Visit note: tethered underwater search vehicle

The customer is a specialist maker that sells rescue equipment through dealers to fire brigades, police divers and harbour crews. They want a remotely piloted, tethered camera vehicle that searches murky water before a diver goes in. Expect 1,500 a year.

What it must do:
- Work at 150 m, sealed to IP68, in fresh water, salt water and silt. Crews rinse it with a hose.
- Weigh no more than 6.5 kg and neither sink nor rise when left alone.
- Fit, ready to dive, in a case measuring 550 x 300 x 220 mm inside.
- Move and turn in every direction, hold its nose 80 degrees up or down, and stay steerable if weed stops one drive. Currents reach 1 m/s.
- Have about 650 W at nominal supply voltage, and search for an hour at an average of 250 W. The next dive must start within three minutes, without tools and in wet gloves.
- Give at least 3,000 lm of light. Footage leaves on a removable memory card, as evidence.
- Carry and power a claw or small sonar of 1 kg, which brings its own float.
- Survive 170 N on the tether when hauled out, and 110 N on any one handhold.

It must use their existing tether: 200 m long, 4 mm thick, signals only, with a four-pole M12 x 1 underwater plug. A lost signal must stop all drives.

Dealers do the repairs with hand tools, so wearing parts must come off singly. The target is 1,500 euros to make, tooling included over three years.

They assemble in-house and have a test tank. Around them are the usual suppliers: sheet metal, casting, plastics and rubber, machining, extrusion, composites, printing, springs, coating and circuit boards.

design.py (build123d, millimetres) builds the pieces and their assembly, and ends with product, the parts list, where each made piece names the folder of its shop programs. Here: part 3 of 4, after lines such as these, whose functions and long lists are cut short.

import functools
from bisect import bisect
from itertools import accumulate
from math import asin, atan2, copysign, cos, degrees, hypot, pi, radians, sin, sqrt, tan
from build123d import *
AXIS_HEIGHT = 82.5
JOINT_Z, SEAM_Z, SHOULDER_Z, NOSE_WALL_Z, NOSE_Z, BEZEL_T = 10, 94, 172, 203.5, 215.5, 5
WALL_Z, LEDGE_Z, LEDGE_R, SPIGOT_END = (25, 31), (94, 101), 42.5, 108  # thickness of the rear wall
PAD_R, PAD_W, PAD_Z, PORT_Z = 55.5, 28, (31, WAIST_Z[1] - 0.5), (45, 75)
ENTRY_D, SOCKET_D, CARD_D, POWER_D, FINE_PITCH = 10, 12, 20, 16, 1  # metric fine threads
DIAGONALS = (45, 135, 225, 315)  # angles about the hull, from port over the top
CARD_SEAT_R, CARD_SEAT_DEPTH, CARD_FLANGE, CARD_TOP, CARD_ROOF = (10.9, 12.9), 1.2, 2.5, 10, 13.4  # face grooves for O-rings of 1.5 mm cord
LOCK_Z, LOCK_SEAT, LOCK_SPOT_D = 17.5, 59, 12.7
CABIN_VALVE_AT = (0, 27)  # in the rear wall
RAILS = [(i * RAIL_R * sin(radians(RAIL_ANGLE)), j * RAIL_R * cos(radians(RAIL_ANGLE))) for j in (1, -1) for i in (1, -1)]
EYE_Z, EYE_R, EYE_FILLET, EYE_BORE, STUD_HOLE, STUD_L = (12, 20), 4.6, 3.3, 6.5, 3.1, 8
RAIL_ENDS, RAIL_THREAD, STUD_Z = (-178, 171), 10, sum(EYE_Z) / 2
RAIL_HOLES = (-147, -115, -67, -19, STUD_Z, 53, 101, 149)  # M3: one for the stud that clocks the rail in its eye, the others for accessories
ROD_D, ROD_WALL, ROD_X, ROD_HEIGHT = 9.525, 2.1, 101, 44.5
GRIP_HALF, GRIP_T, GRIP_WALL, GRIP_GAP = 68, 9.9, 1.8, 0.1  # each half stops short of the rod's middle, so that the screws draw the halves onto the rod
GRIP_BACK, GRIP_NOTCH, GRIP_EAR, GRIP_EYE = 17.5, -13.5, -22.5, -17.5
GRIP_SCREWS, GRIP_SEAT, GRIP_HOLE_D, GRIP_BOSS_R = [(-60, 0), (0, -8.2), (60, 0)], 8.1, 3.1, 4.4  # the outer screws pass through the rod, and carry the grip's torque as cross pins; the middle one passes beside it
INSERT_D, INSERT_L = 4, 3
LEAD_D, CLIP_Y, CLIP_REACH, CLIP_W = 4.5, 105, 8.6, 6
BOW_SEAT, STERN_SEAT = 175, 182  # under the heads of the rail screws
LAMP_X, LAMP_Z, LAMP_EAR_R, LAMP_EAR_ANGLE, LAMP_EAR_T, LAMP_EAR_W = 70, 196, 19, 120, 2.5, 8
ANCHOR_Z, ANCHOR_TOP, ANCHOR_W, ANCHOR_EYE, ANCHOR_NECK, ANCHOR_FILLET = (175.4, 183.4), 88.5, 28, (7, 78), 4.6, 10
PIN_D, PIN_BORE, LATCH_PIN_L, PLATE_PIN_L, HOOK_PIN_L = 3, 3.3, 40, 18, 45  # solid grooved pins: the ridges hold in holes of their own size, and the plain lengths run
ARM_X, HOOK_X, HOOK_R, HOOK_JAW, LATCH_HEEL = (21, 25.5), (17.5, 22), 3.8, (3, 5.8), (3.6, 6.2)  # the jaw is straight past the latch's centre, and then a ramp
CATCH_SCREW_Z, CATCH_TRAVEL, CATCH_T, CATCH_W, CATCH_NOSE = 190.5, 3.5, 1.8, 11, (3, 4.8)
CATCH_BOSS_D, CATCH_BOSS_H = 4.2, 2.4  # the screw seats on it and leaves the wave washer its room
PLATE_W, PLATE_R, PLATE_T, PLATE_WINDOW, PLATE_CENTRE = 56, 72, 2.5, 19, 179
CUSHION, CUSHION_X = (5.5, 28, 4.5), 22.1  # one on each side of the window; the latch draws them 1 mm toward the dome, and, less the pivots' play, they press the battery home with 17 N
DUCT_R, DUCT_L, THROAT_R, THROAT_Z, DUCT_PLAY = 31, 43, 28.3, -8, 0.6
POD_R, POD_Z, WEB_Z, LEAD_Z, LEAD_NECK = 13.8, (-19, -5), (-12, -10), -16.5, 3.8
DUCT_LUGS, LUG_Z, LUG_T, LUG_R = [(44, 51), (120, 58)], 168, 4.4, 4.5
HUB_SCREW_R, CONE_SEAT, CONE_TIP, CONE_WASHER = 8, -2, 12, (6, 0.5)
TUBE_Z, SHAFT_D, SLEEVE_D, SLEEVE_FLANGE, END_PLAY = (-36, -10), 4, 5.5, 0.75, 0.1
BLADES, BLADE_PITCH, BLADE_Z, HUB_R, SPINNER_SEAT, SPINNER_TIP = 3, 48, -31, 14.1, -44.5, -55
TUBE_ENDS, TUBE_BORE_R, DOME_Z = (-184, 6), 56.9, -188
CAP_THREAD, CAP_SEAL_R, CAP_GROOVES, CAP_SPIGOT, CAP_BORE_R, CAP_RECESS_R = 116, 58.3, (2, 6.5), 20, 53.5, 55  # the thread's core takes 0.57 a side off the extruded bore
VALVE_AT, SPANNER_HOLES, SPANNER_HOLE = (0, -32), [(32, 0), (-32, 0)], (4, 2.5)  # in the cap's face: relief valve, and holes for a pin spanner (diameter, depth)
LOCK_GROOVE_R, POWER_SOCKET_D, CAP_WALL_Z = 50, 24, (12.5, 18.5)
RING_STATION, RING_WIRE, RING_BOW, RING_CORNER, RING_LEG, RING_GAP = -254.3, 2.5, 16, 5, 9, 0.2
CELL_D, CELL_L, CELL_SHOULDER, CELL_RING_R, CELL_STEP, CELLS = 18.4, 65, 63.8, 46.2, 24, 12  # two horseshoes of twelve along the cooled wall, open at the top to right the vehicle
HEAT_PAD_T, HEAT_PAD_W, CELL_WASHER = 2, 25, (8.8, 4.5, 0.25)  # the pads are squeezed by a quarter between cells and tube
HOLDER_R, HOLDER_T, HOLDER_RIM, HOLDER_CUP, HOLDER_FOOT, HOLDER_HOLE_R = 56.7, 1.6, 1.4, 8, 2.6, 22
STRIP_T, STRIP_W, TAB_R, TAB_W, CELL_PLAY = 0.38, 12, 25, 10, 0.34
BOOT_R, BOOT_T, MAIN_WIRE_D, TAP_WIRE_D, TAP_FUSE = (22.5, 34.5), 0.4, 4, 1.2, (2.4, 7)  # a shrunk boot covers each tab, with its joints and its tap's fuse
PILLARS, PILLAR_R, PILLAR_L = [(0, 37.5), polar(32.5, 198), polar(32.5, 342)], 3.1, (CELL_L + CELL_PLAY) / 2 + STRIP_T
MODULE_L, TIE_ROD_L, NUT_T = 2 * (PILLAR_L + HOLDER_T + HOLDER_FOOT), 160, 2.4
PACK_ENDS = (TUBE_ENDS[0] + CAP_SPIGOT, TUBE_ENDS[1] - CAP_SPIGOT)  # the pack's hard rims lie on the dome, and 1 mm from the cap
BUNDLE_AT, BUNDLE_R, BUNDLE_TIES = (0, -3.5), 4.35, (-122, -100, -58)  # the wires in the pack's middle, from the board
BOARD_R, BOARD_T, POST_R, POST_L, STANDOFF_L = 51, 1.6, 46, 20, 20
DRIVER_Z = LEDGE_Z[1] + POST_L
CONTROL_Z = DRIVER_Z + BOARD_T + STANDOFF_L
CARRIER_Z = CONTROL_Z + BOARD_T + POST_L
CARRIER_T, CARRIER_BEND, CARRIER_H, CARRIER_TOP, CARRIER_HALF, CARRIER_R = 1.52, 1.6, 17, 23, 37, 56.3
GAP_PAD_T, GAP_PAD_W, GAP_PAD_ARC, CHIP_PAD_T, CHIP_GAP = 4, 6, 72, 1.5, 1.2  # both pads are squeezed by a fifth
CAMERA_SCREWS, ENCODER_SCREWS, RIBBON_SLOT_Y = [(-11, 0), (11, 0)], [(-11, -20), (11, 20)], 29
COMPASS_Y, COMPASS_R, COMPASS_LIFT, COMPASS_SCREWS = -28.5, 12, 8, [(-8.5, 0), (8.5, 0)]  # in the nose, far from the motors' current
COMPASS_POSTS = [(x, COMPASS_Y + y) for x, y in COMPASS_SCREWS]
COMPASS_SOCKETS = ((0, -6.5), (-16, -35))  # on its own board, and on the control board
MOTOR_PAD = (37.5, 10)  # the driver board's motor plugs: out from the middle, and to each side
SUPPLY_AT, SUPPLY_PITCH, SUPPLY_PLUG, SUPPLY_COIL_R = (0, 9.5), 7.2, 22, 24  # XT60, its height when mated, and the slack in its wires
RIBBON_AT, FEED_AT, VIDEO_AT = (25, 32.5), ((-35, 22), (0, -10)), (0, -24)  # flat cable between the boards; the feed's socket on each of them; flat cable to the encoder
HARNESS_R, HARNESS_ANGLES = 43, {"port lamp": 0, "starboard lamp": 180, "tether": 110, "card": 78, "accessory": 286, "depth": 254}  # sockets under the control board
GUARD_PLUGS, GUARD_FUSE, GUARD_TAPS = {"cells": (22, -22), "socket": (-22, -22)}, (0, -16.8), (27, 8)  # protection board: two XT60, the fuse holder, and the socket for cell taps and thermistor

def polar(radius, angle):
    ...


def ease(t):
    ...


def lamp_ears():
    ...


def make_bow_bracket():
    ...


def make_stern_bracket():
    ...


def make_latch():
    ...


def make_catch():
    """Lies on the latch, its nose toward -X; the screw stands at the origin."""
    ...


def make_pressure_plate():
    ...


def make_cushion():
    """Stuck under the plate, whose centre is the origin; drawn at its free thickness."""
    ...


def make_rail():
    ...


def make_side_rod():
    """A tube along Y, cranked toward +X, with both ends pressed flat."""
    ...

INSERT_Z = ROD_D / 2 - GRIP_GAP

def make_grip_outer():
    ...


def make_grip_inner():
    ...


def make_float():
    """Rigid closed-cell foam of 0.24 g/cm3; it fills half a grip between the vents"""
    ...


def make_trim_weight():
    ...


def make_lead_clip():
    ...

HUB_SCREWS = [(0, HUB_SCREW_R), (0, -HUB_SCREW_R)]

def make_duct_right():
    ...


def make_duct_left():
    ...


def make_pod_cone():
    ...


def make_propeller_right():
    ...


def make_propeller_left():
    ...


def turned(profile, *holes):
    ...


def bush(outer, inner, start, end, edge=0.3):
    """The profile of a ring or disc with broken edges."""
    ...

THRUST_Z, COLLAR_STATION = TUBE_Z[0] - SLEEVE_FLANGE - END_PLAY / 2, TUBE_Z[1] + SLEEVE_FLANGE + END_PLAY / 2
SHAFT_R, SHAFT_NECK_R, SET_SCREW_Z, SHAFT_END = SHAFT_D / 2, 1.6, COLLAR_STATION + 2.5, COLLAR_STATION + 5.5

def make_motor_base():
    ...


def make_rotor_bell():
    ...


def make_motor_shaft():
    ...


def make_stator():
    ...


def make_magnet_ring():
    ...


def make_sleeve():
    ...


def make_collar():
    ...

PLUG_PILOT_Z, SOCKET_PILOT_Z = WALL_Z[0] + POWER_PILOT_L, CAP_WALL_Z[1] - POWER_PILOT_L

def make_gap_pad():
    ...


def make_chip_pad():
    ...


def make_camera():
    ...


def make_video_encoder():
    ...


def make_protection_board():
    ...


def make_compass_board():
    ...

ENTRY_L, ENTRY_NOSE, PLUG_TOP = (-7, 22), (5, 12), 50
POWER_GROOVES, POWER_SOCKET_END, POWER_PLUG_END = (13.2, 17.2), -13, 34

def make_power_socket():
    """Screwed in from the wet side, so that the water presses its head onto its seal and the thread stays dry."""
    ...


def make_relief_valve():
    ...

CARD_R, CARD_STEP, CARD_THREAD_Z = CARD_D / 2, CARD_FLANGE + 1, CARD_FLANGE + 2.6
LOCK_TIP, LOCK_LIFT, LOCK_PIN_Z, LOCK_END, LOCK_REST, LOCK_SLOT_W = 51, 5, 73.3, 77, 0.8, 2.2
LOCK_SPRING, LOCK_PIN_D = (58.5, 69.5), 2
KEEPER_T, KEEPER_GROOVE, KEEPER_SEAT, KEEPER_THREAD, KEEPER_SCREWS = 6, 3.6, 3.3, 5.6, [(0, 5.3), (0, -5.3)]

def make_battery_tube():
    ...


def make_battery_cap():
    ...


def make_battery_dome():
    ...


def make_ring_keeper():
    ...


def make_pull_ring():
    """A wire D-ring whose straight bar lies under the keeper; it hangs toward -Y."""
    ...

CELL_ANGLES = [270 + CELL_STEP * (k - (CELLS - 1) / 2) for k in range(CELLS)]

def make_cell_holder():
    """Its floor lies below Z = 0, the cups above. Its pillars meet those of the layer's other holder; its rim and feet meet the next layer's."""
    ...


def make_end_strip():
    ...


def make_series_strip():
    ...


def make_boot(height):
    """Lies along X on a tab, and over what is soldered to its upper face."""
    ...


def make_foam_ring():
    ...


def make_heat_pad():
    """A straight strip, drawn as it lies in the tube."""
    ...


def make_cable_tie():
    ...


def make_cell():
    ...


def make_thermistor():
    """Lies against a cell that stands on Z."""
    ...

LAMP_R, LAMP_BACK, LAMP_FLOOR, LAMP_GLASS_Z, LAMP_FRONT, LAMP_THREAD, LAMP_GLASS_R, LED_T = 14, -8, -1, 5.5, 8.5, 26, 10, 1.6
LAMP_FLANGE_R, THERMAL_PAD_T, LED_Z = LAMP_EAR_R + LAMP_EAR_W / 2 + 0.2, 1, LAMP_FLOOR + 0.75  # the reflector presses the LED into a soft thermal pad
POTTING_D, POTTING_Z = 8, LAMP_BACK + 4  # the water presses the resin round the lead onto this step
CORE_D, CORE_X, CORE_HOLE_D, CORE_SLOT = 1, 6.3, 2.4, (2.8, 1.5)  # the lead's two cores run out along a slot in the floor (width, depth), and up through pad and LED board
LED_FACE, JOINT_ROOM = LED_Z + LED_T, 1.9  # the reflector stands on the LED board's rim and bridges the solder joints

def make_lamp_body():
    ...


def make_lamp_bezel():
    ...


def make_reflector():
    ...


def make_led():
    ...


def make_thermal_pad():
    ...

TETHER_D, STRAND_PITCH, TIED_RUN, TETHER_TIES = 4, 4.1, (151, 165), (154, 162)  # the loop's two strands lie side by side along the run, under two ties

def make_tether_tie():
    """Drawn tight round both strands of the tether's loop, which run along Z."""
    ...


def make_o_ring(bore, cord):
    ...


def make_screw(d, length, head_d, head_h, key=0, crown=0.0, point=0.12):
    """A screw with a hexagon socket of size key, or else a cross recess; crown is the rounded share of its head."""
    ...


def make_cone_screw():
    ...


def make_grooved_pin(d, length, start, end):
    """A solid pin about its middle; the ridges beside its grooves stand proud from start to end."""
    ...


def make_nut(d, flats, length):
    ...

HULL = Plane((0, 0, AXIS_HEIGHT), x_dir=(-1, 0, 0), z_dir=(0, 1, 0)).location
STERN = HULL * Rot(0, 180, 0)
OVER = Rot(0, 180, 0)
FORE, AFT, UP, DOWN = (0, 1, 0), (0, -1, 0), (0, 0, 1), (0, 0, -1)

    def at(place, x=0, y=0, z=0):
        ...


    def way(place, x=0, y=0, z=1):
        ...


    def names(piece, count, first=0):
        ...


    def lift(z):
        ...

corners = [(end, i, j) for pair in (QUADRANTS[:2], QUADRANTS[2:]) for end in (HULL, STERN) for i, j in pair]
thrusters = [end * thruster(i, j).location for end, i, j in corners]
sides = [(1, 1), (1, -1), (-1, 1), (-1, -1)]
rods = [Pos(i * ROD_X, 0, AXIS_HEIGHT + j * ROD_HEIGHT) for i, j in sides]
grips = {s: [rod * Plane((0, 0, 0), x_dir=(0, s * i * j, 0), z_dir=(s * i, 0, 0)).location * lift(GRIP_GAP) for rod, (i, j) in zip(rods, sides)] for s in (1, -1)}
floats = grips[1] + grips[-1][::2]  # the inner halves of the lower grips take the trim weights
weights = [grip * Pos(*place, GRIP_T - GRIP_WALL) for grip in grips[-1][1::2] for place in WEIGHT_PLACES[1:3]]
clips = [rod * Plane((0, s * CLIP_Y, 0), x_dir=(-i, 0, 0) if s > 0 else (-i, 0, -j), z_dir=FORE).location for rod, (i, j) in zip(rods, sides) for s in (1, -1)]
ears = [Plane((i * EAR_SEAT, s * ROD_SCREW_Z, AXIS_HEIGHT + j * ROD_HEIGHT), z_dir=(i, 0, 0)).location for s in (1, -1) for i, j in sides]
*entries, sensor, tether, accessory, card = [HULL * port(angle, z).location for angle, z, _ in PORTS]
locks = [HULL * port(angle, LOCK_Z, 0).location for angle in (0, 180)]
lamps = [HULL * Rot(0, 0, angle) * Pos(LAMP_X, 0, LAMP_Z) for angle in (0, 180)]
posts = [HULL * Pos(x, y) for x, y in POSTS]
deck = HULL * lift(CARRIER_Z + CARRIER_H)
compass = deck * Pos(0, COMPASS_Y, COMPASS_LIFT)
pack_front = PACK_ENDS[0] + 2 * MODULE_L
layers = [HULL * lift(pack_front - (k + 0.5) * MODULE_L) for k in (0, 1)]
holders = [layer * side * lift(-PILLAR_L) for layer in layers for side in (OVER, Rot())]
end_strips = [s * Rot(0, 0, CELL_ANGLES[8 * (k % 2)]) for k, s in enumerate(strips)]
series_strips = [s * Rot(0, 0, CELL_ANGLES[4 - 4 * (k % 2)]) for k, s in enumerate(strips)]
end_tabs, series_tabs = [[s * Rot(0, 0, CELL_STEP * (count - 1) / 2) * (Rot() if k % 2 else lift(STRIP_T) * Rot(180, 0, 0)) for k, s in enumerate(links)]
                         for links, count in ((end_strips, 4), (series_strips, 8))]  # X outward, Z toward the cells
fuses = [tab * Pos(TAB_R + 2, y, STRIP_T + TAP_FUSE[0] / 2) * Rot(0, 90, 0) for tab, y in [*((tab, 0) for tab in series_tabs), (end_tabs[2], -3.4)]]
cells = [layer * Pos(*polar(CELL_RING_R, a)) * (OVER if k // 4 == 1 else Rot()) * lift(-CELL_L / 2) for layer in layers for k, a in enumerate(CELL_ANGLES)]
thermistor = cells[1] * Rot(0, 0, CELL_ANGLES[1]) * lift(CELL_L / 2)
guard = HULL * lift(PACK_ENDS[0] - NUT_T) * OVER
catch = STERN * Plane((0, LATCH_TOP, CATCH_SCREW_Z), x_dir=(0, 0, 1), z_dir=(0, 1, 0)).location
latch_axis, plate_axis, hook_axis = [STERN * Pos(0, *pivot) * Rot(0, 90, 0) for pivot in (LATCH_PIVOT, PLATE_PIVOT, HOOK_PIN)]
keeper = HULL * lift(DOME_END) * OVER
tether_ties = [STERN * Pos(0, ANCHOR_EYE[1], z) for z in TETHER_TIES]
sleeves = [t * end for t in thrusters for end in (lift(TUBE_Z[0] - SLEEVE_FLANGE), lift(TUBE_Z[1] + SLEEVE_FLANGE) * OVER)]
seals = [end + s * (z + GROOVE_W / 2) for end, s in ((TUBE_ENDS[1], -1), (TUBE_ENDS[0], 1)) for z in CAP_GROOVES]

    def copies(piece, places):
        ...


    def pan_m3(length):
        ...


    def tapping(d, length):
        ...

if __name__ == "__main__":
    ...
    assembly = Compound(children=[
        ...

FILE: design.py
        *copies(pan_m3(6), [post * lift(CARRIER_Z + CARRIER_T) for post in posts]),  # Carrier screw
        *copies(make_gap_pad(), [HULL * Rot(0, 0, angle) * lift(CARRIER_Z + CARRIER_T) for angle in (0, 180)]),  # Gap pad
        deck * make_camera(),  # Camera-1
        deck * lift(-CARRIER_T - CHIP_GAP / 2) * make_chip_pad(),  # Chip pad-1
        deck * lift(-CARRIER_T) * make_video_encoder(),  # Video encoder-1
        *copies(make_nut(2, 4, COMPASS_LIFT), [deck * Pos(x, y) for x, y in COMPASS_POSTS]),  # Compass post
        compass * make_compass_board(),  # Compass board-1
        *copies(make_screw(2, 5, 4, 1.6, crown=0.55), [deck * Pos(x, y, -CARRIER_T) * OVER for x, y in CAMERA_SCREWS + COMPASS_POSTS] + [deck * Pos(x, y) for x, y in ENCODER_SCREWS]
                + [compass * Pos(x, y, BOARD_T) for x, y in COMPASS_SCREWS]),  # Camera screw
        HULL * make_bow_bracket(),  # Bow bracket-1
        STERN * make_stern_bracket(),  # Stern bracket-1
        *copies(make_rail(), [HULL * Pos(x, y) for x, y in RAILS]),  # Rail
        *copies(make_screw(3, STUD_L, 3, 0, key=1.5), [HULL * Plane((x, y, STUD_Z), z_dir=(0, y, 0)).location * lift(STUD_L - EYE_BORE / 2 + 0.2) for x, y in RAILS]),  # Rail stud
        *copies(pan_m3(12), [end * Pos(x, y, z) for end, z in ((HULL, BOW_SEAT), (STERN, STERN_SEAT)) for x, y in RAILS]),  # Rail screw
        *copies(make_side_rod(), [rod * Rot(0, 0, 90 - 90 * i) for rod, (i, j) in zip(rods, sides)]),  # Side rod
        *copies(make_screw(4, 6, 7.6, 2.2, key=2.5, crown=0.85), ears),  # Rod screw
        *copies(make_grip_outer(), grips[1]),  # Grip outer
        *copies(make_grip_inner(), grips[-1]),  # Grip inner
        *copies(make_screw(3, 16, 5.7, 1.65, key=2, crown=0.85), [grip * Pos(x, y, GRIP_SEAT) for grip in grips[-1] for x, y in GRIP_SCREWS]),  # Grip screw

        *copies(turned(bush(INSERT_D / 2, 1.5, -INSERT_L, 0, 0)), [grip * Pos(x, y, INSERT_Z) * OVER for grip in grips[1] for x, y in GRIP_SCREWS]),  # Grip insert
        *copies(make_float(), floats),  # Float
        *copies(make_trim_weight(), weights),  # Trim weight
        *copies(make_lead_clip(), clips),  # Lead clip
        *copies(make_duct_right(), thrusters[:4]),  # Duct right
        *copies(make_duct_left(), thrusters[4:]),  # Duct left
        *copies(tapping(2.9, 13), [end * Pos(i * x, j * y, LUG_Z - LUG_T) * OVER for end, i, j in corners for x, y in DUCT_LUGS]),  # Duct screw
        *copies(make_pod_cone(), thrusters),  # Pod cone
        *copies(make_cone_screw(), [t * Pos(x, y, CONE_SEAT) for t in thrusters for x, y in HUB_SCREWS]),  # Cone screw
        *copies(make_motor_base(), thrusters),  # Motor base
        *copies(make_stator(), thrusters),  # Stator
        *copies(make_sleeve(), sleeves),  # Sleeve bearing
        *copies(make_magnet_ring(), thrusters),  # Magnet rotor
        *copies(make_rotor_bell(), thrusters),  # Rotor bell
        *copies(make_motor_shaft(), thrusters),  # Motor shaft
        *copies(make_collar(), [t * lift(COLLAR_STATION) for t in thrusters]),  # Shaft collar
        *copies(make_screw(2.5, 2.5, 2.5, 0, key=1.3), [t * Pos(SHAFT_NECK_R + 2.5, 0, SET_SCREW_Z) * Rot(0, 90, 0) for t in thrusters]),  # Collar screw
        *copies(make_propeller_right(), thrusters[:4]),  # Propeller right
        *copies(make_propeller_left(), thrusters[4:]),  # Propeller left
        *copies(make_screw(2.5, 6, 4.5, 2.5, key=2), [t * Pos(x, y, SPINNER_SEAT) * OVER for t in thrusters for x, y in HUB_SCREWS]),  # Propeller screw
        *copies(make_lamp_body(), lamps),  # Lamp body
        *copies(make_thermal_pad(), [lamp * lift(LAMP_FLOOR) for lamp in lamps]),  # Thermal pad
        *copies(make_led(), [lamp * lift(LED_Z) for lamp in lamps]),  # LED module
        *copies(turned(bush(POTTING_D / 2 - 0.02, LEAD_D / 2, LAMP_BACK, POTTING_Z, 0)), lamps),  # Lamp potting
        *copies(make_reflector(), lamps),  # Reflector
        *copies(turned(bush(LAMP_GLASS_R, 0, LAMP_GLASS_Z, LAMP_FRONT, 0.2)), lamps),  # Lamp glass
        *copies(make_o_ring(20, 1.5), [lamp * lift(LAMP_FRONT - 1) for lamp in lamps]),  # Lamp O-ring
        *copies(make_lamp_bezel(), lamps),  # Lamp bezel
        *copies(tapping(2.9, 9.5), [lamp * Pos(x, y, -LAMP_EAR_T) * OVER for lamp in lamps for x, y in lamp_ears()]),  # Lamp screw
        HULL * make_battery_tube(),  # Battery tube-1
        HULL * make_battery_cap(),  # Battery cap-1
        HULL * make_battery_dome(),  # Battery dome-1
        *copies(make_o_ring(113, 2), [HULL * lift(z) for z in seals]),  # Battery O-ring
        HULL * make_power_socket(),  # Power socket-1
        *copies(make_relief_valve(), [HULL * Pos(*VALVE_AT, CAP_WALL_Z[1]), HULL * Pos(*CABIN_VALVE_AT, WALL_Z[0]) * OVER]),  # Relief valve
        *copies(make_cell_holder(), holders),  # Cell holder
        *copies(make_cell(), cells),  # Cell
        *copies(turned(bush(*CELL_WASHER[:2], 0, CELL_WASHER[2], 0)), [cell * lift(CELL_SHOULDER) for cell in cells]),  # Cell washer
        *copies(make_heat_pad(), [layer * Rot(0, 0, CELL_ANGLES[0] - CELL_STEP / 4) for layer in layers]),  # Heat pad
        *copies(make_end_strip(), end_strips),  # End strip
        *copies(make_series_strip(), series_strips),  # Series strip
        *copies(turned(bush(TAP_FUSE[0] / 2, 0, 0, TAP_FUSE[1])), fuses),  # Tap fuse
        *copies(make_boot(MAIN_WIRE_D), end_tabs),  # End boot
        *copies(make_boot(TAP_FUSE[0]), series_tabs),  # Series boot
        *copies(make_cable_tie(), [guard * Pos(*BUNDLE_AT, z) * Rot(0, 0, 120) for z in BUNDLE_TIES]),  # Cable tie
        *copies(turned(bush(1.5, 0, -TIE_ROD_L, 0)), [HULL * Pos(x, y, pack_front + NUT_T + 1.1) for x, y in PILLARS]),  # Tie rod
        *copies(make_nut(3, 5.5, NUT_T), [HULL * Pos(x, y, z) for z in (pack_front, PACK_ENDS[0] - NUT_T, PACK_ENDS[0] - 2 * NUT_T - BOARD_T) for x, y in PILLARS]),  # Pack nut
        HULL * lift((pack_front - HOLDER_FOOT + PACK_ENDS[1]) / 2) * make_foam_ring(),  # Foam ring-1
        thermistor * make_thermistor(),  # Thermistor-1
        guard * make_protection_board(),  # Protection board-1
        HULL * lift(RING_STATION) * make_pull_ring(),  # Pull ring-1
        keeper * make_ring_keeper(),  # Ring keeper-1
        *copies(make_screw(2.5, 8, 4.5, 2.5, key=2), [keeper * Pos(x, y, KEEPER_SEAT) for x, y in KEEPER_SCREWS]),  # Keeper screw
        STERN * make_pressure_plate(),  # Pressure plate-1
        *copies(make_cushion(), [STERN * lift(PLATE_CENTRE) * Rot(0, i * degrees(asin(CUSHION_X / PLATE_R)), 0) for i in (1, -1)]),  # Cushion
        *copies(make_grooved_pin(PIN_D, PLATE_PIN_L, 0.5 - PLATE_PIN_L / 2, 0), [plate_axis * side * lift(ARM_X[1] - PLATE_PIN_L / 2) for side in (Rot(), OVER)]),  # Plate pin
        hook_axis * make_grooved_pin(PIN_D, HOOK_PIN_L, -HOOK_PIN_L / 4, HOOK_PIN_L / 4),  # Hook pin-1
        STERN * make_latch(),  # Latch-1
        latch_axis * make_grooved_pin(PIN_D, LATCH_PIN_L, -LATCH_PIN_L / 6, LATCH_PIN_L / 6),  # Latch pin-1
        catch * make_catch(),  # Catch-1
        catch * lift(CATCH_T) * turned(bush(4, 2.2, 0, 0.5, 0)),  # Catch washer-1
        catch * lift(CATCH_BOSS_H) * make_screw(2.2, 5, 7, 1.6, crown=0.6, point=0.2),  # Catch screw-1
        *copies(make_tether_tie(), tether_ties),  # Tether tie
    ])

    def made(folder, material, finish, **more):
        return {"folder": folder, "material": material, "finish": finish, **more}

    def unit(name, material, finish, grams, *threads):
        return {"bought": name, "material": material, "finish": finish, "grams": grams, "threads": list(threads)}

    def stainless(name):
        return {"bought": name, "material": "stainless steel 316", "finish": "stainless steel"}

    def o_ring(size):
        return {"bought": f"ORING {size}", "material": "rubber FKM", "finish": "#8fae5a rubber"}

    def male(d, pitch, start, end):
        return {"male": True, "d": d, "pitch": pitch, "from": [0, 0, start], "to": [0, 0, end]}

    def female(d, pitch, start, end, x=0, y=0):
        return {"male": False, "d": d, "pitch": pitch, "from": [x, y, start], "to": [x, y, end]}

    def cable(d, finish, points, body="frame"):
        return {"d": d, "finish": finish, "through": [[body, *p] for p in points]}

    def route(points, signs=(1, 1, 1)):
        """Points and directions given for the upper starboard bow, from the hull's axis, mirrored to another corner."""
        flip = lambda v: Vector(*(a * s for a, s in zip(v, signs)))
        return [(tuple(flip(p) + Vector(0, 0, AXIS_HEIGHT)), tuple(flip(d).normalized())) for p, d in points]

    def motor_lead(t):
        """From the stator through the wide strut and the rod's clip, from the stern also through the grip's eyes, to its plug."""
        i, end, j = (copysign(1, v) for v in t.position - HULL.position)
        out, slant, y = (PAD_R + ENTRY_L[1]) / sqrt(2), CLIP_REACH / sqrt(2), PORT_Z[end > 0]
        wet = {1: [((65, 140, 58), (0.4, -0.9, -0.4)), ((79, 128, 50), (0.8, -0.6, -0.3)), ((ROD_X - CLIP_REACH, CLIP_Y + 3, ROD_HEIGHT), AFT), ((ROD_X - CLIP_REACH, CLIP_Y - 3, ROD_HEIGHT), AFT),
                   ((82, 82, 58), (-0.65, -0.55, 0.5))],
               -1: [((65, -141, 58), (0.3, 0.9, -0.4)), ((80, -128, 47), (0.8, 0.4, -0.5)), ((ROD_X - slant, -CLIP_Y - 3, ROD_HEIGHT - slant), FORE), ((ROD_X - slant, 3 - CLIP_Y, ROD_HEIGHT - slant), FORE),
                    *[((ROD_X, s, ROD_HEIGHT + GRIP_EYE), FORE) for s in (-GRIP_HALF - 1, 0, GRIP_HALF + 1)], ((85, 85, 26), (-1, 0, -0.1)), ((69, 69, 24), AFT), ((86, 40, 40), (0.3, 0, 1)), ((79, 45, 61), (-0.8, 0.2, 0.4))]}[end]
        strut = [(at(t, x, 0, LEAD_Z), way(t, 1, 0, 0)) for x in (11.2, DUCT_R)]
        return cable(LEAD_D, "black rubber", strut + route([*wet, ((out, y, out), (-1, 0, -1))], (i, 1, j)))

    def lamp_lead(i):
        return cable(LEAD_D, "black rubber", route([((LAMP_X, LAMP_Z + LAMP_FLOOR - CORE_D, 0), AFT), ((LAMP_X, LAMP_Z + LAMP_BACK - 15, 0), AFT), ((80, 125, 0), (0.35, -1, 0)), ((94, 92, 0), AFT),
                                                    ((PAD_R + ENTRY_L[1], PORT_Z[1], 0), (-1, 0, 0))], (i, 1, 1)))

    def jumper(d, finish, *points, place=HULL, body="frame"):
        return cable(d, finish, [(at(place, *p), way(place, *v)) for p, v in points], body)

    def lamp_core(lamp, s, colour):
        floor, bend, x = LAMP_FLOOR - CORE_D, 3 * CORE_D, CORE_X + 0.6
        return jumper(CORE_D, colour, ((0, 0, floor), (s, 0, 0)), ((s * (x - bend), 0, floor), (s, 0, 0)), ((s * x, 0, LED_FACE), UP), place=lamp)

    def cabin_lead(d, finish, *stops):
        """Each stop is (angle, radius, station) and the way there (round, outward, forward)."""
        return jumper(d, finish, *[((*polar(r, a), z), Vector(out, about, fore).rotate(Axis.Z, a)) for (a, r, z), (about, out, fore) in stops])

    def motor_tail(angle, bow):
        """From a lead socket to the driver board. The board is plugged 50 mm out of the housing, and coils the tails as it is turned onto its posts."""
        z, r = PORT_Z[bow], hypot(*MOTOR_PAD)
        end = angle + 135 + (1 if bow else -1) * degrees(atan2(MOTOR_PAD[1], MOTOR_PAD[0]))
        coil = [((angle + 45, 28, z + 2), (1, 0, 0.2)), ((end - 40, 30, z + 13), (1, 0.25, 0.4))] if bow else [((angle + 35, 31, z + 1), (1, 0, 0.1)), ((end - 30, r, z + 12), (1, 0, 0.5)), ((end, r, z + 36), UP)]
        return cabin_lead(LEAD_D, "black rubber", ((angle, PAD_R + ENTRY_L[0], z), (0, -1, 0)), *coil, ((end, r, DRIVER_Z - 12), UP), ((end, r, DRIVER_Z), UP))

    def harness(socket, angle, z, depth, colour):
        """Thin wires from a port's inner end, between the lugs and round the driver board's rim, to the control board."""
        end = HARNESS_ANGLES[socket]
        return cabin_lead(3 if socket in ("tether", "accessory") else 2, colour, ((angle, PAD_R - depth, z), (0, -1, 0)), ((angle, 37, z + 12), UP),
                          ((angle, 45, LEDGE_Z[1] + 2), (0, 0.6, 1)), ((end, 53.5, DRIVER_Z), UP), ((end, HARNESS_R, CONTROL_Z), UP))

    def supply_wire(s, colour, steps=12):
        """From the power plug to the driver board. The two lie twisted together in one coil of slack, so that their fields cancel."""
        ends = Vector(0, 0, POWER_PLUG_END), Vector(*SUPPLY_AT, DRIVER_Z - SUPPLY_PLUG)

        def middle(t):
            return Vector(*polar(SUPPLY_COIL_R * sin(pi * t) ** 2, 360 * t)) + Vector(0, ends[1].Y * ease(t), ends[0].Z + (ends[1].Z - ends[0].Z) * (t + sin(2 * pi * t) / 15))

        def point(t):
            along = (middle(t + 0.001) - middle(t - 0.001)).normalized()
            side = Vector(polar(1, 180 * ease(1 - t)))
            side -= (along + Vector(UP)) * (side.dot(along) / (1 + along.Z))
            return middle(t) + side * s * (MAIN_WIRE_D + (SUPPLY_PITCH - MAIN_WIRE_D) * ease(4 * t - 3)) / 2

        return jumper(MAIN_WIRE_D, colour, (point(0), UP), *[(point(k / steps), point(k / steps + 0.001) - point(k / steps - 0.001)) for k in range(1, steps)],
                      (point(1), UP), (point(1) + Vector(0, 0, SUPPLY_PLUG), UP))

    def flat_loop(socket, outward, low, high, straight, climb=0):
        """A flat cable that leaves two level sockets the same way, and climbs over the parts on the lower board."""
        start, out, r = Vector(*socket, low), Vector(outward), (high - low - climb) / 2
        knee, rise = start + out * straight + Vector(0, 0, climb), Vector(0, 0, r)
        ramp = [(start + out * 4.5, out), (start + out * 10 + Vector(0, 0, climb), out)] if climb else []
        return jumper(0.4, "white plastic", (start, out), *ramp, (knee, out), (knee + out * r + rise, UP), (knee + rise * 2, -out), ((*socket, high), -out))

    def feed_lead():
        low, high = Vector(*FEED_AT[0], DRIVER_Z + BOARD_T), Vector(*FEED_AT[1], CONTROL_Z)
        across, plug, bend = Vector(high.X - low.X, high.Y - low.Y).normalized(), Vector(0, 0, 9.4), 7.8
        turn = (across + Vector(UP)) * bend
        return jumper(2.5, "red plastic", (low, UP), (low + plug, UP), (low + plug + turn, across), (high - plug - turn, across), (high - plug, UP), (high, UP))

    def compass_lead():
        (x, y), low = COMPASS_SOCKETS
        high = Vector(x, COMPASS_Y + y, CARRIER_Z + CARRIER_H + COMPASS_LIFT + BOARD_T + 1.2)
        return jumper(1.6, "blue plastic", (high, AFT), (high + Vector(0, -4.5), AFT), (high + Vector(-1, -11.5, -7), (-0.3, 0, -1)),
                      ((*low, CONTROL_Z + BOARD_T + 7), DOWN), ((*low, CONTROL_Z + BOARD_T), DOWN))

    def in_pack(frame, direction, *points):
        """Points of a straight run, in the protection board's frame."""
        return [(at(guard.inverse() * frame, *p), way(guard.inverse() * frame, *direction)) for p in points]

    def from_tab(tab):
        return in_pack(tab, (-1, 0, 0), *[(r, 0, STRIP_T + MAIN_WIRE_D / 2) for r in (TAB_R + 6, BOOT_R[0])])

    def from_fuse(k, *past):
        """past: a place and a way in the plan, by which the tap goes round the bundle."""
        run = in_pack(fuses[k], DOWN, (0, 0, 0), (0, 0, BOOT_R[0] - TAB_R - 2))
        return run + [((*place, run[0][0][2]), heading) for place, heading in past]

    def bundled(angle, inset):
        """A lane in the tied bundle: the three thick wires touch, and the thin ones lie in the grooves between them."""
        return tuple(Vector(BUNDLE_AT) + Vector(polar(BUNDLE_R - inset, angle)))[:2]

    def pack_wire(d, finish, run, lane, pin, plug=SUPPLY_PLUG):
        """Aft along a lane in the pack's hollow middle, through the protection board, and over into a plug."""
        half, top = (Vector(pin) - Vector(lane)) / 2, Vector(*lane, BOARD_T + plug)
        arch = [(top + half * (1 - c) + Vector(0, 0, half.length * s), half * s + Vector(0, 0, half.length * c)) for c, s in (polar(1, a) for a in range(0, 181, 30))]
        start = min(run[-1][0][2] + 5 * d + 2, 2.4 * d)
        return jumper(d, finish, *run, *[((*lane, z), UP) for z in (start, *BUNDLE_TIES) if z >= start], *arch, ((*pin, BOARD_T), DOWN), place=guard, body="battery")

    def pole(plug, s):
        return GUARD_PLUGS[plug][0], GUARD_PLUGS[plug][1] + s * SUPPLY_PITCH / 2

    def series_link():
        """Straight across the pack's middle, over the bundle; its second end is soldered through the horseshoe's open top."""
        start, end = from_tab(end_tabs[1]), [(p, -Vector(v)) for p, v in from_tab(end_tabs[2])[::-1]]
        middle = (Vector(start[-1][0]) + Vector(end[0][0])) / 2 + Vector(0, 1.5)
        return jumper(MAIN_WIRE_D, "red plastic", *start, (middle, (1, 0, 0.55)), *end, place=guard, body="battery")

    def step(put, towards=None, travel=30, **more):
        return {"put": [put] if isinstance(put, str) else put, **({"from": towards, "travel": travel} if towards else {}), **more}

    def hand(n):
        return f"right-{n}" if n <= 4 else f"left-{n - 4}"

    def thruster_steps(n, t):
        out, back = way(t), way(t, z=-1)
        return [{"group": f"rotor {n}", "steps": [step(f"Rotor bell-{n}"), step(f"Motor shaft-{n}", out), step(f"Magnet rotor-{n}", out, 45)]},
                {"group": f"thruster {n}", "steps": [
                    step(f"Motor base-{n}"), step(f"Stator-{n}", back), step(f"Sleeve bearing-{2 * n - 1}", back), step(f"Sleeve bearing-{2 * n}", out), step(f"@rotor {n}", back, 45),
                    step(f"Shaft collar-{n}", out), step(f"Collar screw-{n}", way(t, 1, 0, 0)), step(f"Duct {hand(n)}", out, 50), step(f"Pod cone-{n}", out),
                    step(names("Cone screw", 2, n - 1), out), step(f"Propeller {hand(n)}", back), step(names("Propeller screw", 2, n - 1), back)]}]

    def mount_steps(numbers, behind):
        return [s for n in numbers for s in (step(f"@thruster {n}", way(thrusters[n - 1], z=-1), 90), step(names("Duct screw", 2, n - 1), behind, 50))]

    def strip_steps(kind, n, tab, fuse):
        return {"group": f"{kind} strip {n}", "steps": [
            step(f"{kind} strip-{n}"), *([step(f"Tap fuse-{fuse}", way(tab))] if fuse else []), step(f"{kind} boot-{n}", way(tab, -1, 0, 0), 15)]}

    def layer_steps(k):
        return {"group": f"cell layer {k + 1}", "steps": [
            step(f"Cell holder-{2 * k + 1}"), step([f"@End strip {2 * k + 1}", f"@Series strip {2 * k + 1}"], AFT, 50),
            step([f"@cell {CELLS * k + c + 1}" for c in range(CELLS)], AFT, 50), *([step("Thermistor-1", AFT, 50)] if k == 0 else []),
            step([f"@End strip {2 * k + 2}", f"@Series strip {2 * k + 2}"], AFT), step(f"Cell holder-{2 * k + 2}", AFT, 50), step(f"Heat pad-{k + 1}", in_place="wound")]}

    def handle_steps(k, i, j):
        out, back = (i, 0, 0), (-i, 0, 0)
        return [{"group": f"outer half {k + 1}", "steps": [step(f"Grip outer-{k + 1}"), step(names("Grip insert", 3, k), back), step(f"Float-{k + 1}", back)]},
                {"group": f"inner half {k + 1}", "steps": [step(f"Grip inner-{k + 1}"), step(f"Float-{5 + k // 2}" if j > 0 else names("Trim weight", 2, k // 2), out)]},
                {"group": f"handle {k + 1}", "steps": [step(f"Side rod-{k + 1}"), step(f"@inner half {k + 1}", back), step(f"@outer half {k + 1}", out, 40), step(names("Grip screw", 3, k), back)]}]

    ALLOY, BLACK, ORANGE, GLOSS = "aluminium 6061-T6", "#1b1b1d anodised", "#f2691e plastic", "black plastic"
    MOTOR = "frameless flooded outer-rotor brushless motor 2016, 24 V 150 W, 0.16 N m, 7000 rpm"
    EIGHT, TWO, POLES = range(1, 9), (1, 2), ((1, "red plastic"), (-1, "black plastic"))
    LATCH_OPEN, PLATE_OPEN = 82, -176.5
    UNDER_BUNDLE = ((-2, -10), (1, 0.1))
    socket_end = guard.position.Y - POWER_SOCKET_END
    strand, eye, clamped = STRAND_PITCH / 2, ANCHOR_EYE[1], [-z for z in TIED_RUN]

    product = {
        "name": "Tethered underwater search and rescue vehicle",
        "yearly": 1500,
        "pieces": {
            "Centre housing": made("centre_housing", ALLOY, BLACK, threads=[
                {"male": False, "d": d, "pitch": FINE_PITCH, "from": [*polar(r, a), z], "to": [*polar(r - 5, a), z]}
                for a, z, r, d in ((90, PORT_Z[1], PAD_R, CARD_D), (0, LOCK_Z, LOCK_SEAT, ENTRY_D), (180, LOCK_Z, LOCK_SEAT, ENTRY_D))]),
            "Front shell": made("front_shell", ALLOY, BLACK),
            "Cabin O-ring": o_ring("110x2"),
            "Window": unit("toughened optical glass disc 44 x 5", "glass", "clear", 19),
            "Window O-ring": o_ring("44x2"),
            "Window gasket": unit("flat rubber washer 38 x 44 x 1", "rubber EPDM", "black rubber", 0.5),
            "Bezel": made("bezel", ALLOY, BLACK),
            "Bezel screw": {**stainless("ISO7045 M3x8"), "finish": "blackened steel"},
            "Desiccant": unit("self-adhesive sachet of molecular sieve 4A, 2 g, 30 x 18 x 5", "fabric", "white plastic", 2.2),
            "Lead socket": unit("keyed underwater bulkhead socket M10x1, 3 poles 10 A, with O-ring", ALLOY, BLACK, 4.5, male(ENTRY_D, FINE_PITCH, 0, ENTRY_L[0]), male(ENTRY_D, FINE_PITCH, ENTRY_NOSE[0], ENTRY_NOSE[1] - 0.5)),
            "Lead plug": unit("keyed underwater plug M10x1, 3 poles 10 A, with O-ring and a gland for 4.5 mm cable", ALLOY, BLACK, 3, female(ENTRY_D, FINE_PITCH, *ENTRY_NOSE)),
            "Depth sensor": unit("pressure and temperature sensor 30 bar, 3.3 V, M10x1 with O-ring", ALLOY, BLACK, 6, male(ENTRY_D, FINE_PITCH, 0, -8)),
            "Socket": unit("keyed underwater bulkhead socket M12x1, 4 poles, with O-ring", ALLOY, BLACK, 6, male(SOCKET_D, FINE_PITCH, 0, -8), male(SOCKET_D, FINE_PITCH, 3, 12)),
            "Tether plug": unit("keyed underwater plug M12x1, 4 poles, moulded on the tether", "PA6", GLOSS, 16, female(SOCKET_D, FINE_PITCH, 3, 13)),
            "Socket cap": unit("sealing cap M12x1 with O-ring", "PA6", GLOSS, 2, female(SOCKET_D, FINE_PITCH, 3, 13)),
            "Card neck": made("card_neck", ALLOY, BLACK, threads=[male(CARD_D, FINE_PITCH, -1.6, -6), male(CARD_D, FINE_PITCH, CARD_THREAD_Z, CARD_TOP)]),
            "Card O-ring": o_ring("22x1.5"),
            "Card reader": unit("potted microSD card socket 15 x 15 with lead, 3.3 V", "PA6", GLOSS, 3),
            "Card plug": made("card_plug", "silicone", "black rubber"),
            "Card cap": made("card_cap", ALLOY, BLACK, threads=[female(CARD_D, FINE_PITCH, CARD_FLANGE + CARD_SEAT_DEPTH, 10.4)]),
            "Power plug": unit("coaxial bulkhead power plug M16x1, 30 V 60 A, sprung contact bands insulated from its shell, with O-ring", ALLOY, BLACK, 14, male(POWER_D, FINE_PITCH, PLUG_PILOT_Z - 0.2, POWER_PLUG_END)),
            "Power O-ring": o_ring("14x2"),
            "Lock barrel": made("lock_barrel", ALLOY, BLACK, threads=[male(ENTRY_D, FINE_PITCH, LOCK_SEAT - 1.6, 54.2)]),
            "Lock plunger": made("lock_plunger", "stainless steel 316", "stainless steel", threads=[male(3, 0.5, 78.6, 83.5)]),
            "Lock spring": made("lock_spring", "stainless steel 304", "stainless steel"),
            "Lock pin": unit("centre-grooved pin ISO 8742, 2 x 12", "stainless steel 303", "stainless steel", 0.3),
            "Lock knob": made("lock_knob", ALLOY, BLACK, threads=[female(3, 0.5, 77.5, 84)]),
            "Post": unit("hexagon spacer M3 x 20, male and female", ALLOY, "aluminium", 1, male(3, 0.5, 0, -6), female(3, 0.5, POST_L, POST_L - 7)),
            "Standoff": unit("hexagon spacer M3 x 20, male and female", "brass C360", "brass", 3.6, male(3, 0.5, 0, -6), female(3, 0.5, STANDOFF_L, STANDOFF_L - 7)),
            "Driver board": made("driver_board", "FR4", "black plastic"),
            "Control board": made("control_board", "FR4", "black plastic"),
            "Camera carrier": made("camera_carrier", "aluminium 5052-H32", BLACK),
            "Carrier screw": stainless("ISO7045 M3x6"),
            "Gap pad": made("gap_pad", "silicone", "grey rubber"),  # soft, filled to 3 W/mK
            "Chip pad": unit("soft thermal pad 15 x 15 x 1.5, 6 W/mK", "silicone", "grey rubber", 1),
            "Camera": unit("camera module 1/2.3 inch, 12 MP, f/1.8, 152 degrees, 5 V 1 W", "FR4", GLOSS, 16, *[female(2, 0.4, 0, 4.6, x, y) for x, y in CAMERA_SCREWS]),
            "Video encoder": unit("4K video encoder module 36 x 48, 5 V 3 W", "FR4", "#1c3a2a plastic", 12, *[female(2, 0.4, 0, -4.6, x, y) for x, y in ENCODER_SCREWS]),
            "Camera screw": stainless("ISO7045 M2x5"),
            "Compass post": unit("hexagon spacer M2 x 8, tapped through", "PA6", "white plastic", 0.1, female(2, 0.4, 0, COMPASS_LIFT)),
            "Compass board": made("compass_board", "FR4", "black plastic"),
            "Bow bracket": made("bow_bracket", "PC-ABS", ORANGE),
            "Stern bracket": made("stern_bracket", "PC-ABS", ORANGE),
            "Rail": made("rail", ALLOY, BLACK),
            "Rail stud": stainless("ISO4026 M3x8"),
            "Rail screw": stainless("ISO7045 M3x12"),
            "Side rod": made("side_rod", ALLOY, BLACK),
            "Rod screw": stainless("ISO7380 M4x6"),
            "Grip outer": made("grip_outer", "PC-ABS", ORANGE),
            "Grip inner": made("grip_inner", "PC-ABS", ORANGE),
            "Grip screw": stainless("ISO7380 M3x16"),
            "Grip insert": stainless("INSERT M3x3"),
            "Float": made("float", "foam", "light grey foam"),
            "Trim weight": unit("self-adhesive balance weight 10 g, 23 x 19 x 3", "stainless steel 316", "stainless steel", 10),
            "Lead clip": made("lead_clip", "acetal (POM)", GLOSS, flexible=True),
            "Duct right": made("duct_right", "PC", GLOSS),
            "Duct left": made("duct_left", "PC", GLOSS),
            "Duct screw": stainless("TAPPING 2.9x13"),
            "Pod cone": made("pod_cone", "PC", GLOSS),
            "Cone screw": unit("socket head screw M2.5 x 14 with captive washer", "stainless steel 316", "blackened steel", 0.85, male(2.5, 0.45, -1, CONE_WASHER[1] - 14)),
            "Motor base": made("motor_base", ALLOY, BLACK),
            "Stator": unit(MOTOR, "electrical steel M270-35A", "copper", 26),
            "Magnet rotor": unit(MOTOR, "stainless steel 430", "stainless steel", 17),
            "Sleeve bearing": unit("flanged polymer plain bearing 4 x 5.5 x 6", "acetal (POM)", "#c8b560 plastic", 0.2),
            "Rotor bell": made("rotor_bell", ALLOY, BLACK),
            "Motor shaft": made("motor_shaft", "stainless steel 316", "stainless steel"),
            "Shaft collar": unit("shaft collar DIN 705 A4", "stainless steel 316", "stainless steel", 1.4, {"male": False, "d": 2.5, "pitch": 0.45, "from": [4, 0, 2.5], "to": [1.5, 0, 2.5]}),
            "Collar screw": stainless("ISO4026 M2.5x2.5"),
            "Propeller right": made("propeller_right", "PA6-GF30", GLOSS),
            "Propeller left": made("propeller_left", "PA6-GF30", GLOSS),
            "Propeller screw": stainless("ISO4762 M2.5x6"),
            "Lamp body": made("lamp_body", ALLOY, BLACK, threads=[male(LAMP_THREAD, FINE_PITCH, 1.6, LAMP_FRONT)]),
            "LED module": unit("LED on a round aluminium core 17.6 with two wire holes, 12 V 15 W, 2000 lm, 5300 K", ALLOY, "#e8d44a plastic", 1.5),
            "Thermal pad": unit("soft thermal pad 17.6 x 1 with two wire holes, 6 W/mK", "silicone", "grey rubber", 0.6),
            "Lamp potting": unit("two-part polyurethane potting resin", "resin", "black rubber", 0.2),
            "Reflector": made("reflector", "PC", "white plastic"),
            "Lamp glass": unit("toughened glass disc 20 x 3", "glass", "clear", 2.4),
            "Lamp O-ring": o_ring("20x1.5"),
            "Lamp bezel": made("lamp_bezel", ALLOY, BLACK, threads=[female(LAMP_THREAD, FINE_PITCH, 0.3, LAMP_FRONT - 1.6)]),
            "Lamp screw": stainless("TAPPING 2.9x9.5"),
            "Battery tube": made("battery_tube", ALLOY, BLACK, threads=[female(CAP_THREAD, FINE_PITCH, end + 12.5 * s, end + 20.5 * s) for end, s in zip(TUBE_ENDS, (1, -1))]),
            "Battery cap": made("battery_cap", ALLOY, BLACK, threads=[male(CAP_THREAD, FINE_PITCH, TUBE_ENDS[1] - 13.7, TUBE_ENDS[1] - CAP_SPIGOT), female(ENTRY_D, FINE_PITCH, *CAP_WALL_Z[::-1], *VALVE_AT)]),
            "Battery dome": made("battery_dome", ALLOY, BLACK, threads=[male(CAP_THREAD, FINE_PITCH, TUBE_ENDS[0] + 13.7, TUBE_ENDS[0] + CAP_SPIGOT)]),
            "Battery O-ring": o_ring("113x2"),

            "Power socket": unit("coaxial bulkhead power socket M24x1, 30 V 60 A, both poles insulated from its shell, with O-ring", ALLOY, BLACK, 27, male(POWER_SOCKET_D, FINE_PITCH, SOCKET_PILOT_Z + 0.2, CAP_WALL_Z[0])),
            "Relief valve": unit("underwater pressure relief valve and vacuum test port M10x1, opens at 0.35 bar, with O-ring", ALLOY, BLACK, 5, male(ENTRY_D, FINE_PITCH, 0, -8)),
            "Cell holder": made("cell_holder", "PC-ABS V0", GLOSS),
            "Cell": unit("lithium-ion cell 18650, 3.6 V 3.5 Ah", "steel DC01", "#3f7fbf paint", 48),
            "Cell washer": unit("self-adhesive insulating ring for 18650 cells, 17.6 x 9 x 0.25", "PC V0", "green plastic", 0.05),
            "Heat pad": unit("soft boron nitride thermal pad 270 x 25 x 2, 3 W/mK, tacky inside, with a slip film outside", "silicone", "grey rubber", 19),
            "Tap fuse": unit("axial subminiature fuse 0.5 A 125 V, 2.4 x 7", "PA6", "green plastic", 0.2),
            "End boot": unit("adhesive-lined heat-shrink sleeve 12 to 4, 12 long", "TPE", "black rubber", 0.2),
            "Series boot": unit("adhesive-lined heat-shrink sleeve 9 to 3, 12 long", "TPE", "black rubber", 0.2),
            "Cable tie": unit("cable tie 100 x 2.5", "PA6", "white plastic", 0.15),
            "Tie rod": {"bought": f"ROD M3x{TIE_ROD_L}", "material": "PA6", "finish": "white plastic"},
            "Pack nut": {"bought": "ISO4032 M3", "material": "PA6", "finish": "white plastic"},
            "End strip": made("end_strip", "copper", "nickel"),
            "Series strip": made("series_strip", "copper", "nickel"),
            "Foam ring": made("foam_ring", "foam", "dark grey foam"),
            "Thermistor": unit("NTC thermistor 10k with two-core lead", "PA6", GLOSS, 0.3),
            "Protection board": made("protection_board", "FR4", "green plastic"),
            "Pull ring": made("pull_ring", "stainless steel 316", "stainless steel"),
            "Ring keeper": made("ring_keeper", ALLOY, BLACK),
            "Keeper screw": stainless("ISO4762 M2.5x8"),
            "Pressure plate": made("pressure_plate", "PBT-GF30", GLOSS),
            "Cushion": unit("self-adhesive pad of firm open-cell polyurethane 28 x 5.5 x 4.5, 0.35 MPa at a quarter", "foam", "black foam", 0.3),
            "Plate pin": unit("grooved pin ISO 8741, 3 x 18", "stainless steel 316", "stainless steel", 1),
            "Hook pin": unit("centre-grooved pin ISO 8743, 3 x 45", "stainless steel 316", "stainless steel", 2.5),
            "Latch": made("latch", "PA6-GF30", GLOSS),
            "Latch pin": unit("centre-grooved pin ISO 8742, 3 x 40", "stainless steel 316", "stainless steel", 2.2),
            "Catch": made("catch", "acetal (POM)", GLOSS),
            "Catch washer": unit("light wave spring washer 4.4 x 8, free height 1.2, 20 N a mm", "stainless steel 304", "stainless steel", 0.05),
            "Catch screw": unit("flange-head screw for plastics 2.2 x 5", "stainless steel 316", "blackened steel", 0.5, male(2.2, -0.8, 0, -5)),
            "Tether tie": unit("cable tie 140 x 3.6", "PA6", GLOSS, 0.3)},
        "bodies": {
            "frame": ["Centre housing-1"],
            **{f"propeller {n}": [f"Magnet rotor-{n}", f"Rotor bell-{n}", f"Motor shaft-{n}", f"Shaft collar-{n}", f"Collar screw-{n}", f"Propeller {hand(n)}", *names("Propeller screw", 2, n - 1)] for n in EIGHT},
            **{f"knob {n}": [f"Lock plunger-{n}", f"Lock pin-{n}", f"Lock knob-{n}"] for n in TWO},
            "battery": ["Battery tube-1", "Battery cap-1", "Battery dome-1", "Power socket-1", "Relief valve-1", "Protection board-1", "Thermistor-1", *names("Battery O-ring", 4), *names("Cell holder", 4), *names("Cell", 2 * CELLS),
                        *names("End strip", 4), *names("Series strip", 4), *names("Cell washer", 2 * CELLS), *names("Heat pad", 2), *names("Tap fuse", 5), *names("End boot", 4), *names("Series boot", 4),
                        *names("Cable tie", len(BUNDLE_TIES)), *names("Tie rod", 3), *names("Pack nut", 9), "Foam ring-1", "Ring keeper-1", *names("Keeper screw", 2)],
            "card cap": ["Card cap-1"], "card plug": ["Card plug-1"], "pull ring": ["Pull ring-1"], "plate": ["Pressure plate-1", *names("Cushion", 2)],
            "latch": ["Latch-1", "Latch pin-1", *names("Plate pin", 2), "Catch washer-1", "Catch screw-1"], "catch": ["Catch-1"]},
        # Screws that clamp plastics run freely, so that all their torque is preload. They go in with a weak two-part epoxy locker, which sets after the heads are seated and doesn't crack PC.
        # Cone screws 0.15 N m (300 N, on captive washers), grip and rail screws 0.13 N m (220 N), rod screws 0.33 N m (410 N): 14 MPa on the seats. Propeller screws 0.12 N m (240 N): 25 MPa in filled nylon.
        # Studs, lock knobs and the other screws in metal go in with thread locker, cured before plastics are fitted. Sockets, valve, sensor, lock barrels, card neck and lamp bezels
        # go in with sealant that fills their bare threads; the battery's cap and dome with anti-seize paste.
        # Stators and magnet rotors are bonded with epoxy, and the shafts are pressed in on their knurls. The strips get their wires, fuses and boots first, and are laser-welded to the cells,
        # which are bonded in their cups. The grips' inserts are set with heat.
        "joins": [
            *[join for n in EIGHT for join in ([f"Stator-{n}", f"Motor base-{n}", "glue"], [f"Magnet rotor-{n}", f"Rotor bell-{n}", "glue"], [f"Motor shaft-{n}", f"Rotor bell-{n}", "press"],
                                                *[[sleeve, f"Motor base-{n}", "press"] for sleeve in names("Sleeve bearing", 2, n - 1)])],
            *[[f"Lock pin-{n}", f"Lock plunger-{n}", "press"] for n in TWO], *[[f"Lamp potting-{n}", f"Lamp body-{n}", "glue"] for n in TWO],
            *[[clip, f"Side rod-{k + 1}", "snap"] for k in range(4) for clip in names("Lead clip", 2, k)],
            *[[f"Cell-{CELLS * k + c + 1}", f"{'End' if c // 4 == 2 * side else 'Series'} strip-{2 * k + side + 1}", "weld"] for k in (0, 1) for side in (0, 1) for c in range(CELLS)],
            *[[f"Cell-{c + 1}", other, "glue"] for c in range(2 * CELLS) for other in (f"Cell washer-{c + 1}", *names("Cell holder", 2, c // CELLS))],
            *[[f"{kind} boot-{n}", f"{kind} strip-{n}", "glue"] for kind in ("End", "Series") for n in range(1, 5)],
            *[[f"Tap fuse-{n}", f"Series {piece}-{n}", join] for n in range(1, 5) for piece, join in (("strip", "solder"), ("boot", "glue"))], ["Tap fuse-5", "End strip-3", "solder"],
            ["Foam ring-1", "Cell holder-1", "glue"], *[[f"Heat pad-{k + 1}", cell, "glue"] for k in (0, 1) for cell in names("Cell", CELLS, k)],  # ring, pads, cushions and weights are self-adhesive
            *[[cushion, "Pressure plate-1", "glue"] for cushion in names("Cushion", 2)], *[[weight, f"Grip inner-{2 * k + 2}", "glue"] for k in (0, 1) for weight in names("Trim weight", 2, k)],
            *[[insert, f"Grip outer-{k + 1}", "press"] for k in range(4) for insert in names("Grip insert", 3, k)],
            *[[pad, "Camera carrier-1", "glue"] for pad in ("Chip pad-1", *names("Gap pad", 2))],
            ["Thermistor-1", "Cell-2", "glue"], ["Card reader-1", "Card neck-1", "glue"], ["Desiccant-1", "Front shell-1", "glue"],
            ["Latch pin-1", "Latch-1", "press"], ["Hook pin-1", "Stern bracket-1", "press"], *[[pin, "Latch-1", "press"] for pin in names("Plate pin", 2)]],
        "joints": [
            *[{"name": f"thruster {n}", "type": "hinge", "on": "frame", "moves": f"propeller {n}", "at": at(t, z=sum(TUBE_Z) / 2), "axis": way(t)} for n, t in zip(EIGHT, thrusters)],
            *[{"name": f"lock {n}", "type": "turn-slide", "on": "frame", "moves": f"knob {n}", "at": at(lock, z=LOCK_PIN_Z), "axis": way(lock),
               "range": {"slide": [0, LOCK_LIFT], "turn": [0, 90]}, "after": {f"lock {n}.slide": LOCK_LIFT}} for n, lock in zip(TWO, locks)],
            {"name": "latch", "type": "hinge", "on": "frame", "moves": "latch", "at": at(latch_axis), "axis": (1, 0, 0), "range": [0, LATCH_OPEN], "after": {"catch": CATCH_TRAVEL},
             "holds_by": "hand"},  # shut, the cushions hold it past centre on the deck, and the catch's nose in the anchor locks it
            {"name": "catch", "type": "slide", "on": "latch", "moves": "catch", "at": at(catch), "axis": AFT, "range": [0, CATCH_TRAVEL], "holds_by": ["Catch washer-1", "Catch-1"]},
            {"name": "plate", "type": "hinge", "on": "latch", "moves": "plate", "at": at(plate_axis), "axis": (1, 0, 0), "range": [PLATE_OPEN, 0], "after": {"catch": CATCH_TRAVEL, "latch": LATCH_OPEN},
             "holds_by": "hand"},
            {"name": "battery", "type": "slide", "on": "frame", "moves": "battery", "at": at(HULL, z=JOINT_Z), "axis": AFT, "range": [0, 245], "comes_out": True,
             "after": {"catch": CATCH_TRAVEL, "latch": LATCH_OPEN, "plate": PLATE_OPEN, "lock 1.slide": LOCK_LIFT, "lock 2.slide": LOCK_LIFT}, "holds_by": ["Lock plunger-1", "Battery cap-1"]},
            {"name": "card cap", "type": "screw", "on": "frame", "moves": "card cap", "at": at(card, z=CARD_TOP), "axis": UP, "pitch": FINE_PITCH, "range": [0, 7 * 360], "comes_out": True},
            {"name": "card plug", "type": "slide", "on": "frame", "moves": "card plug", "at": at(card, z=CARD_TOP), "axis": UP, "range": [0, 5], "comes_out": True, "after": {"card cap": 7 * 360},
             "holds_by": ["Card plug-1", "Card neck-1"]},
            {"name": "pull ring", "type": "hinge", "on": "battery", "moves": "pull ring", "at": at(HULL, z=RING_STATION), "axis": (-1, 0, 0), "slack": True}],
        "followers": [{"joint": "plate", "between": ["Pressure plate-1", "Battery dome-1"], "toward": 1}],
        "stops": [{"joint": "latch", "at": angle, "between": ["Latch-1", "Stern bracket-1"]} for angle in (0, LATCH_OPEN)],
        "springs": [{"copy": f"Lock spring-{n}", "from": [f"knob {n}", at(lock, z=LOCK_SPRING[0])], "to": ["frame", at(lock, z=LOCK_SPRING[1])]} for n, lock in zip(TWO, locks)],
        "drives": [{"joint": f"thruster {n}", "by": [f"Stator-{n}", f"Magnet rotor-{n}"], "rated": 0.16, "peak": 0.22, "speed": 42000} for n in EIGHT],
        "tools": [{"on": "Rail-3", "at": at(HULL, *RAILS[2], RAIL_HOLES[-2]), "payload_kg": 1}],
        # Trim: the four weights of 10 g leave 13 g of lift in fresh water, and the float test adds or takes off up to four. For sea water four weights of 41 g, left out here, are screwed into the lower rails by hand.
        "balances": True,  # it swims: with its cables it weighs 5.76 kg and displaces 5.77 litres, and its centre of mass lies 2.7 mm under the centre of buoyancy
        # Supply: 24 cells, 6 in series by 4, 21.6 V (25.2 V full), 302 Wh, 30 A, through the protection board (40 A blade fuse, switches, thermistor) and the coaxial power plug to the driver board.
        # Five taps, each with a 0.5 A fuse at its strip, and the thermistor's lead go to the protection board's monitor.
        # Driver board, 21.6 V: a power switch with precharge, open while the battery is plugged in; behind it eight sensorless three-phase bridges, 7 A each and 10 A at peak, one three-core lead to each stator.
        # Its shunt lets the control board hold their sum to 27 A: any three motors get full power, all eight together 73 W each. No brakes and no encoders.
        # Control board, 21.6 V 3 A by the plugged lead, a 5 A fuse and a switch that the handset closes over the tether's pair: 5 V 2 A for camera, encoder and modem, 3.3 V for the processor and sensors,
        # and a switched, current-limited outlet for the accessory socket (1 A) and for each lamp (1.25 A drivers with 2.2 A chokes, two-core leads). The lamps are cooled by the water and are lit only in it.
        # The flat cable carries the eight throttles, the serial bus that sets each bridge's direction, the current and the power switch's two lines.
        # Tether socket, accessory socket, depth sensor and card reader each have a four-core harness to the control board, with a plug that fits only its own socket.
        # The compass board, 3.3 V, has a four-core lead. A sensor on the control board watches the cabin's vacuum and humidity, and warns of a leak.
        # Stop: the handset's lock button or a lost link ends the heartbeat; 0.22 s later a timer opens the power switch and pulls the throttles low, whatever the processor does.
        # Heat: the boards pass theirs through the posts to the housing, camera and encoder through the carrier and its pads to the front shell.
        # The cells lose 54 W at 30 A; their pads pass 3 W/K to the tube, so they stay under 20 K above the water.
        "cables": [
            *[motor_lead(t) for t in thrusters], *[motor_tail(angle, bow) for angle in DIAGONALS for bow in (False, True)],
            lamp_lead(1), lamp_lead(-1), *[lamp_core(lamp, s, colour) for lamp in lamps for s, colour in POLES],
            harness("port lamp", 0, PORT_Z[1], 7, "red plastic"), harness("starboard lamp", 180, PORT_Z[1], 7, "red plastic"), harness("tether", 90, PORT_Z[0], 8, "yellow plastic"),
            harness("card", 90, PORT_Z[1], 10, "white plastic"), harness("accessory", 270, PORT_Z[0], 8, "blue plastic"), harness("depth", 270, PORT_Z[1], 8, "yellow plastic"),
            *[supply_wire(s, colour) for s, colour in POLES], feed_lead(), flat_loop(RIBBON_AT, (-1, 0), DRIVER_Z + BOARD_T + 0.5, CONTROL_Z - 0.5, 22, 2.8),
            flat_loop(VIDEO_AT, (0, -1), CONTROL_Z + BOARD_T + 0.5, CARRIER_Z + CARRIER_H - CARRIER_T - 5.4, 5),
            jumper(0.4, "white plastic", ((0, 24, -6), FORE), ((0, RIBBON_SLOT_Y, -1), UP), ((0, 23, 4.6), AFT), ((0, 15, 4.6), AFT), place=deck),
            compass_lead(), series_link(),
            pack_wire(MAIN_WIRE_D, "red plastic", from_tab(end_tabs[0]), bundled(30, MAIN_WIRE_D / 2), pole("cells", 1)), pack_wire(MAIN_WIRE_D, "black plastic", from_tab(end_tabs[3]), (-4, 3), pole("cells", -1)),
            *[pack_wire(MAIN_WIRE_D, colour, [((*lane, socket_end), UP)], lane, pole("socket", s)) for s, colour in POLES for lane in [bundled(210 - 60 * s, MAIN_WIRE_D / 2)]],
            *[pack_wire(TAP_WIRE_D, "white plastic", run, lane, (GUARD_TAPS[0], GUARD_TAPS[1] + 8 - 2 * pin), 5 + 2 * pin) for pin, (run, lane) in enumerate([
                (from_fuse(2, UNDER_BUNDLE), bundled(312, 0.6)), (from_fuse(3), (7, -5)), (from_fuse(4, ((8, -0.3), (-1, 0.1))), bundled(80, 0.6)),
                (from_fuse(0, UNDER_BUNDLE), bundled(330, 0.6)), (from_fuse(1), bundled(348, 0.6)),
                (in_pack(thermistor, (-1, 0, 0), *[(-CELL_D / 2 - reach, 0, 0) for reach in (2, 20)]), bundled(100, 0.6))], 1)],
            cable(TETHER_D, "#e3e23a plastic", route([  # the first metre of 200; reel and handset are left out
                ((0, PORT_Z[0], PAD_R + PLUG_TOP), UP), ((-8, 40, 138), (-0.5, -0.3, 1)), ((-33, 22, 158), (-0.8, -0.7, 0)), ((-42, -12, 146), (0.1, -1, -0.4)), ((-20, -70, 116), (0.45, -1, -0.5)),
                ((-strand - 0.5, -122, 88), (0.05, -1, -0.55)), *[((-strand, y, eye), AFT) for y in clamped], ((-ANCHOR_EYE[0], -181, eye), AFT), ((0, -189, eye), (1, 0, 0)),
                ((ANCHOR_EYE[0], -181, eye), FORE), *[((strand, y, eye), FORE) for y in clamped[::-1]], ((2, -110, 95), (0, 1, 0.4)), ((18, -82, 100), (1, 0.3, -0.1)), ((46, -48, 84), (0, 1, -0.4)),
                ((10, 14, 86), (-1, 0.7, 0.05)), ((-36, 28, 93), (-1, 0, 0)), ((-123, 50, 85), (-1, 0.3, -0.2)), ((-194, 99, 60), (-1, 0.3, -0.3))]))],
        "order": [
            *[s for n, t in zip(EIGHT, thrusters) for s in thruster_steps(n, t)],
            *[{"group": f"lamp {n}", "steps": [step(f"Lamp body-{n}"), *[step(f"{piece}-{n}", FORE) for piece in ("Thermal pad", "LED module", "Reflector", "Lamp glass", "Lamp O-ring", "Lamp bezel")],
                                               step(f"Lamp potting-{n}", in_place="poured")]} for n in TWO],
            *[{"group": f"lock {n}", "steps": [step(f"Lock plunger-{n}"), step(f"Lock spring-{n}", way(lock)), step(f"Lock barrel-{n}", way(lock), 35), step(f"Lock pin-{n}", FORE),
                                               step(f"Lock knob-{n}", way(lock))]} for n, lock in zip(TWO, locks)],
            {"group": "bow", "steps": [step("Bow bracket-1"), step("@lamp 1", AFT, 70), step("@lamp 2", AFT, 70), step(names("Lamp screw", 4), AFT, 70), *mount_steps((1, 2, 5, 6), AFT)]},
            {"group": "stern", "steps": [step("Stern bracket-1"), *mount_steps((3, 4, 7, 8), FORE)]},
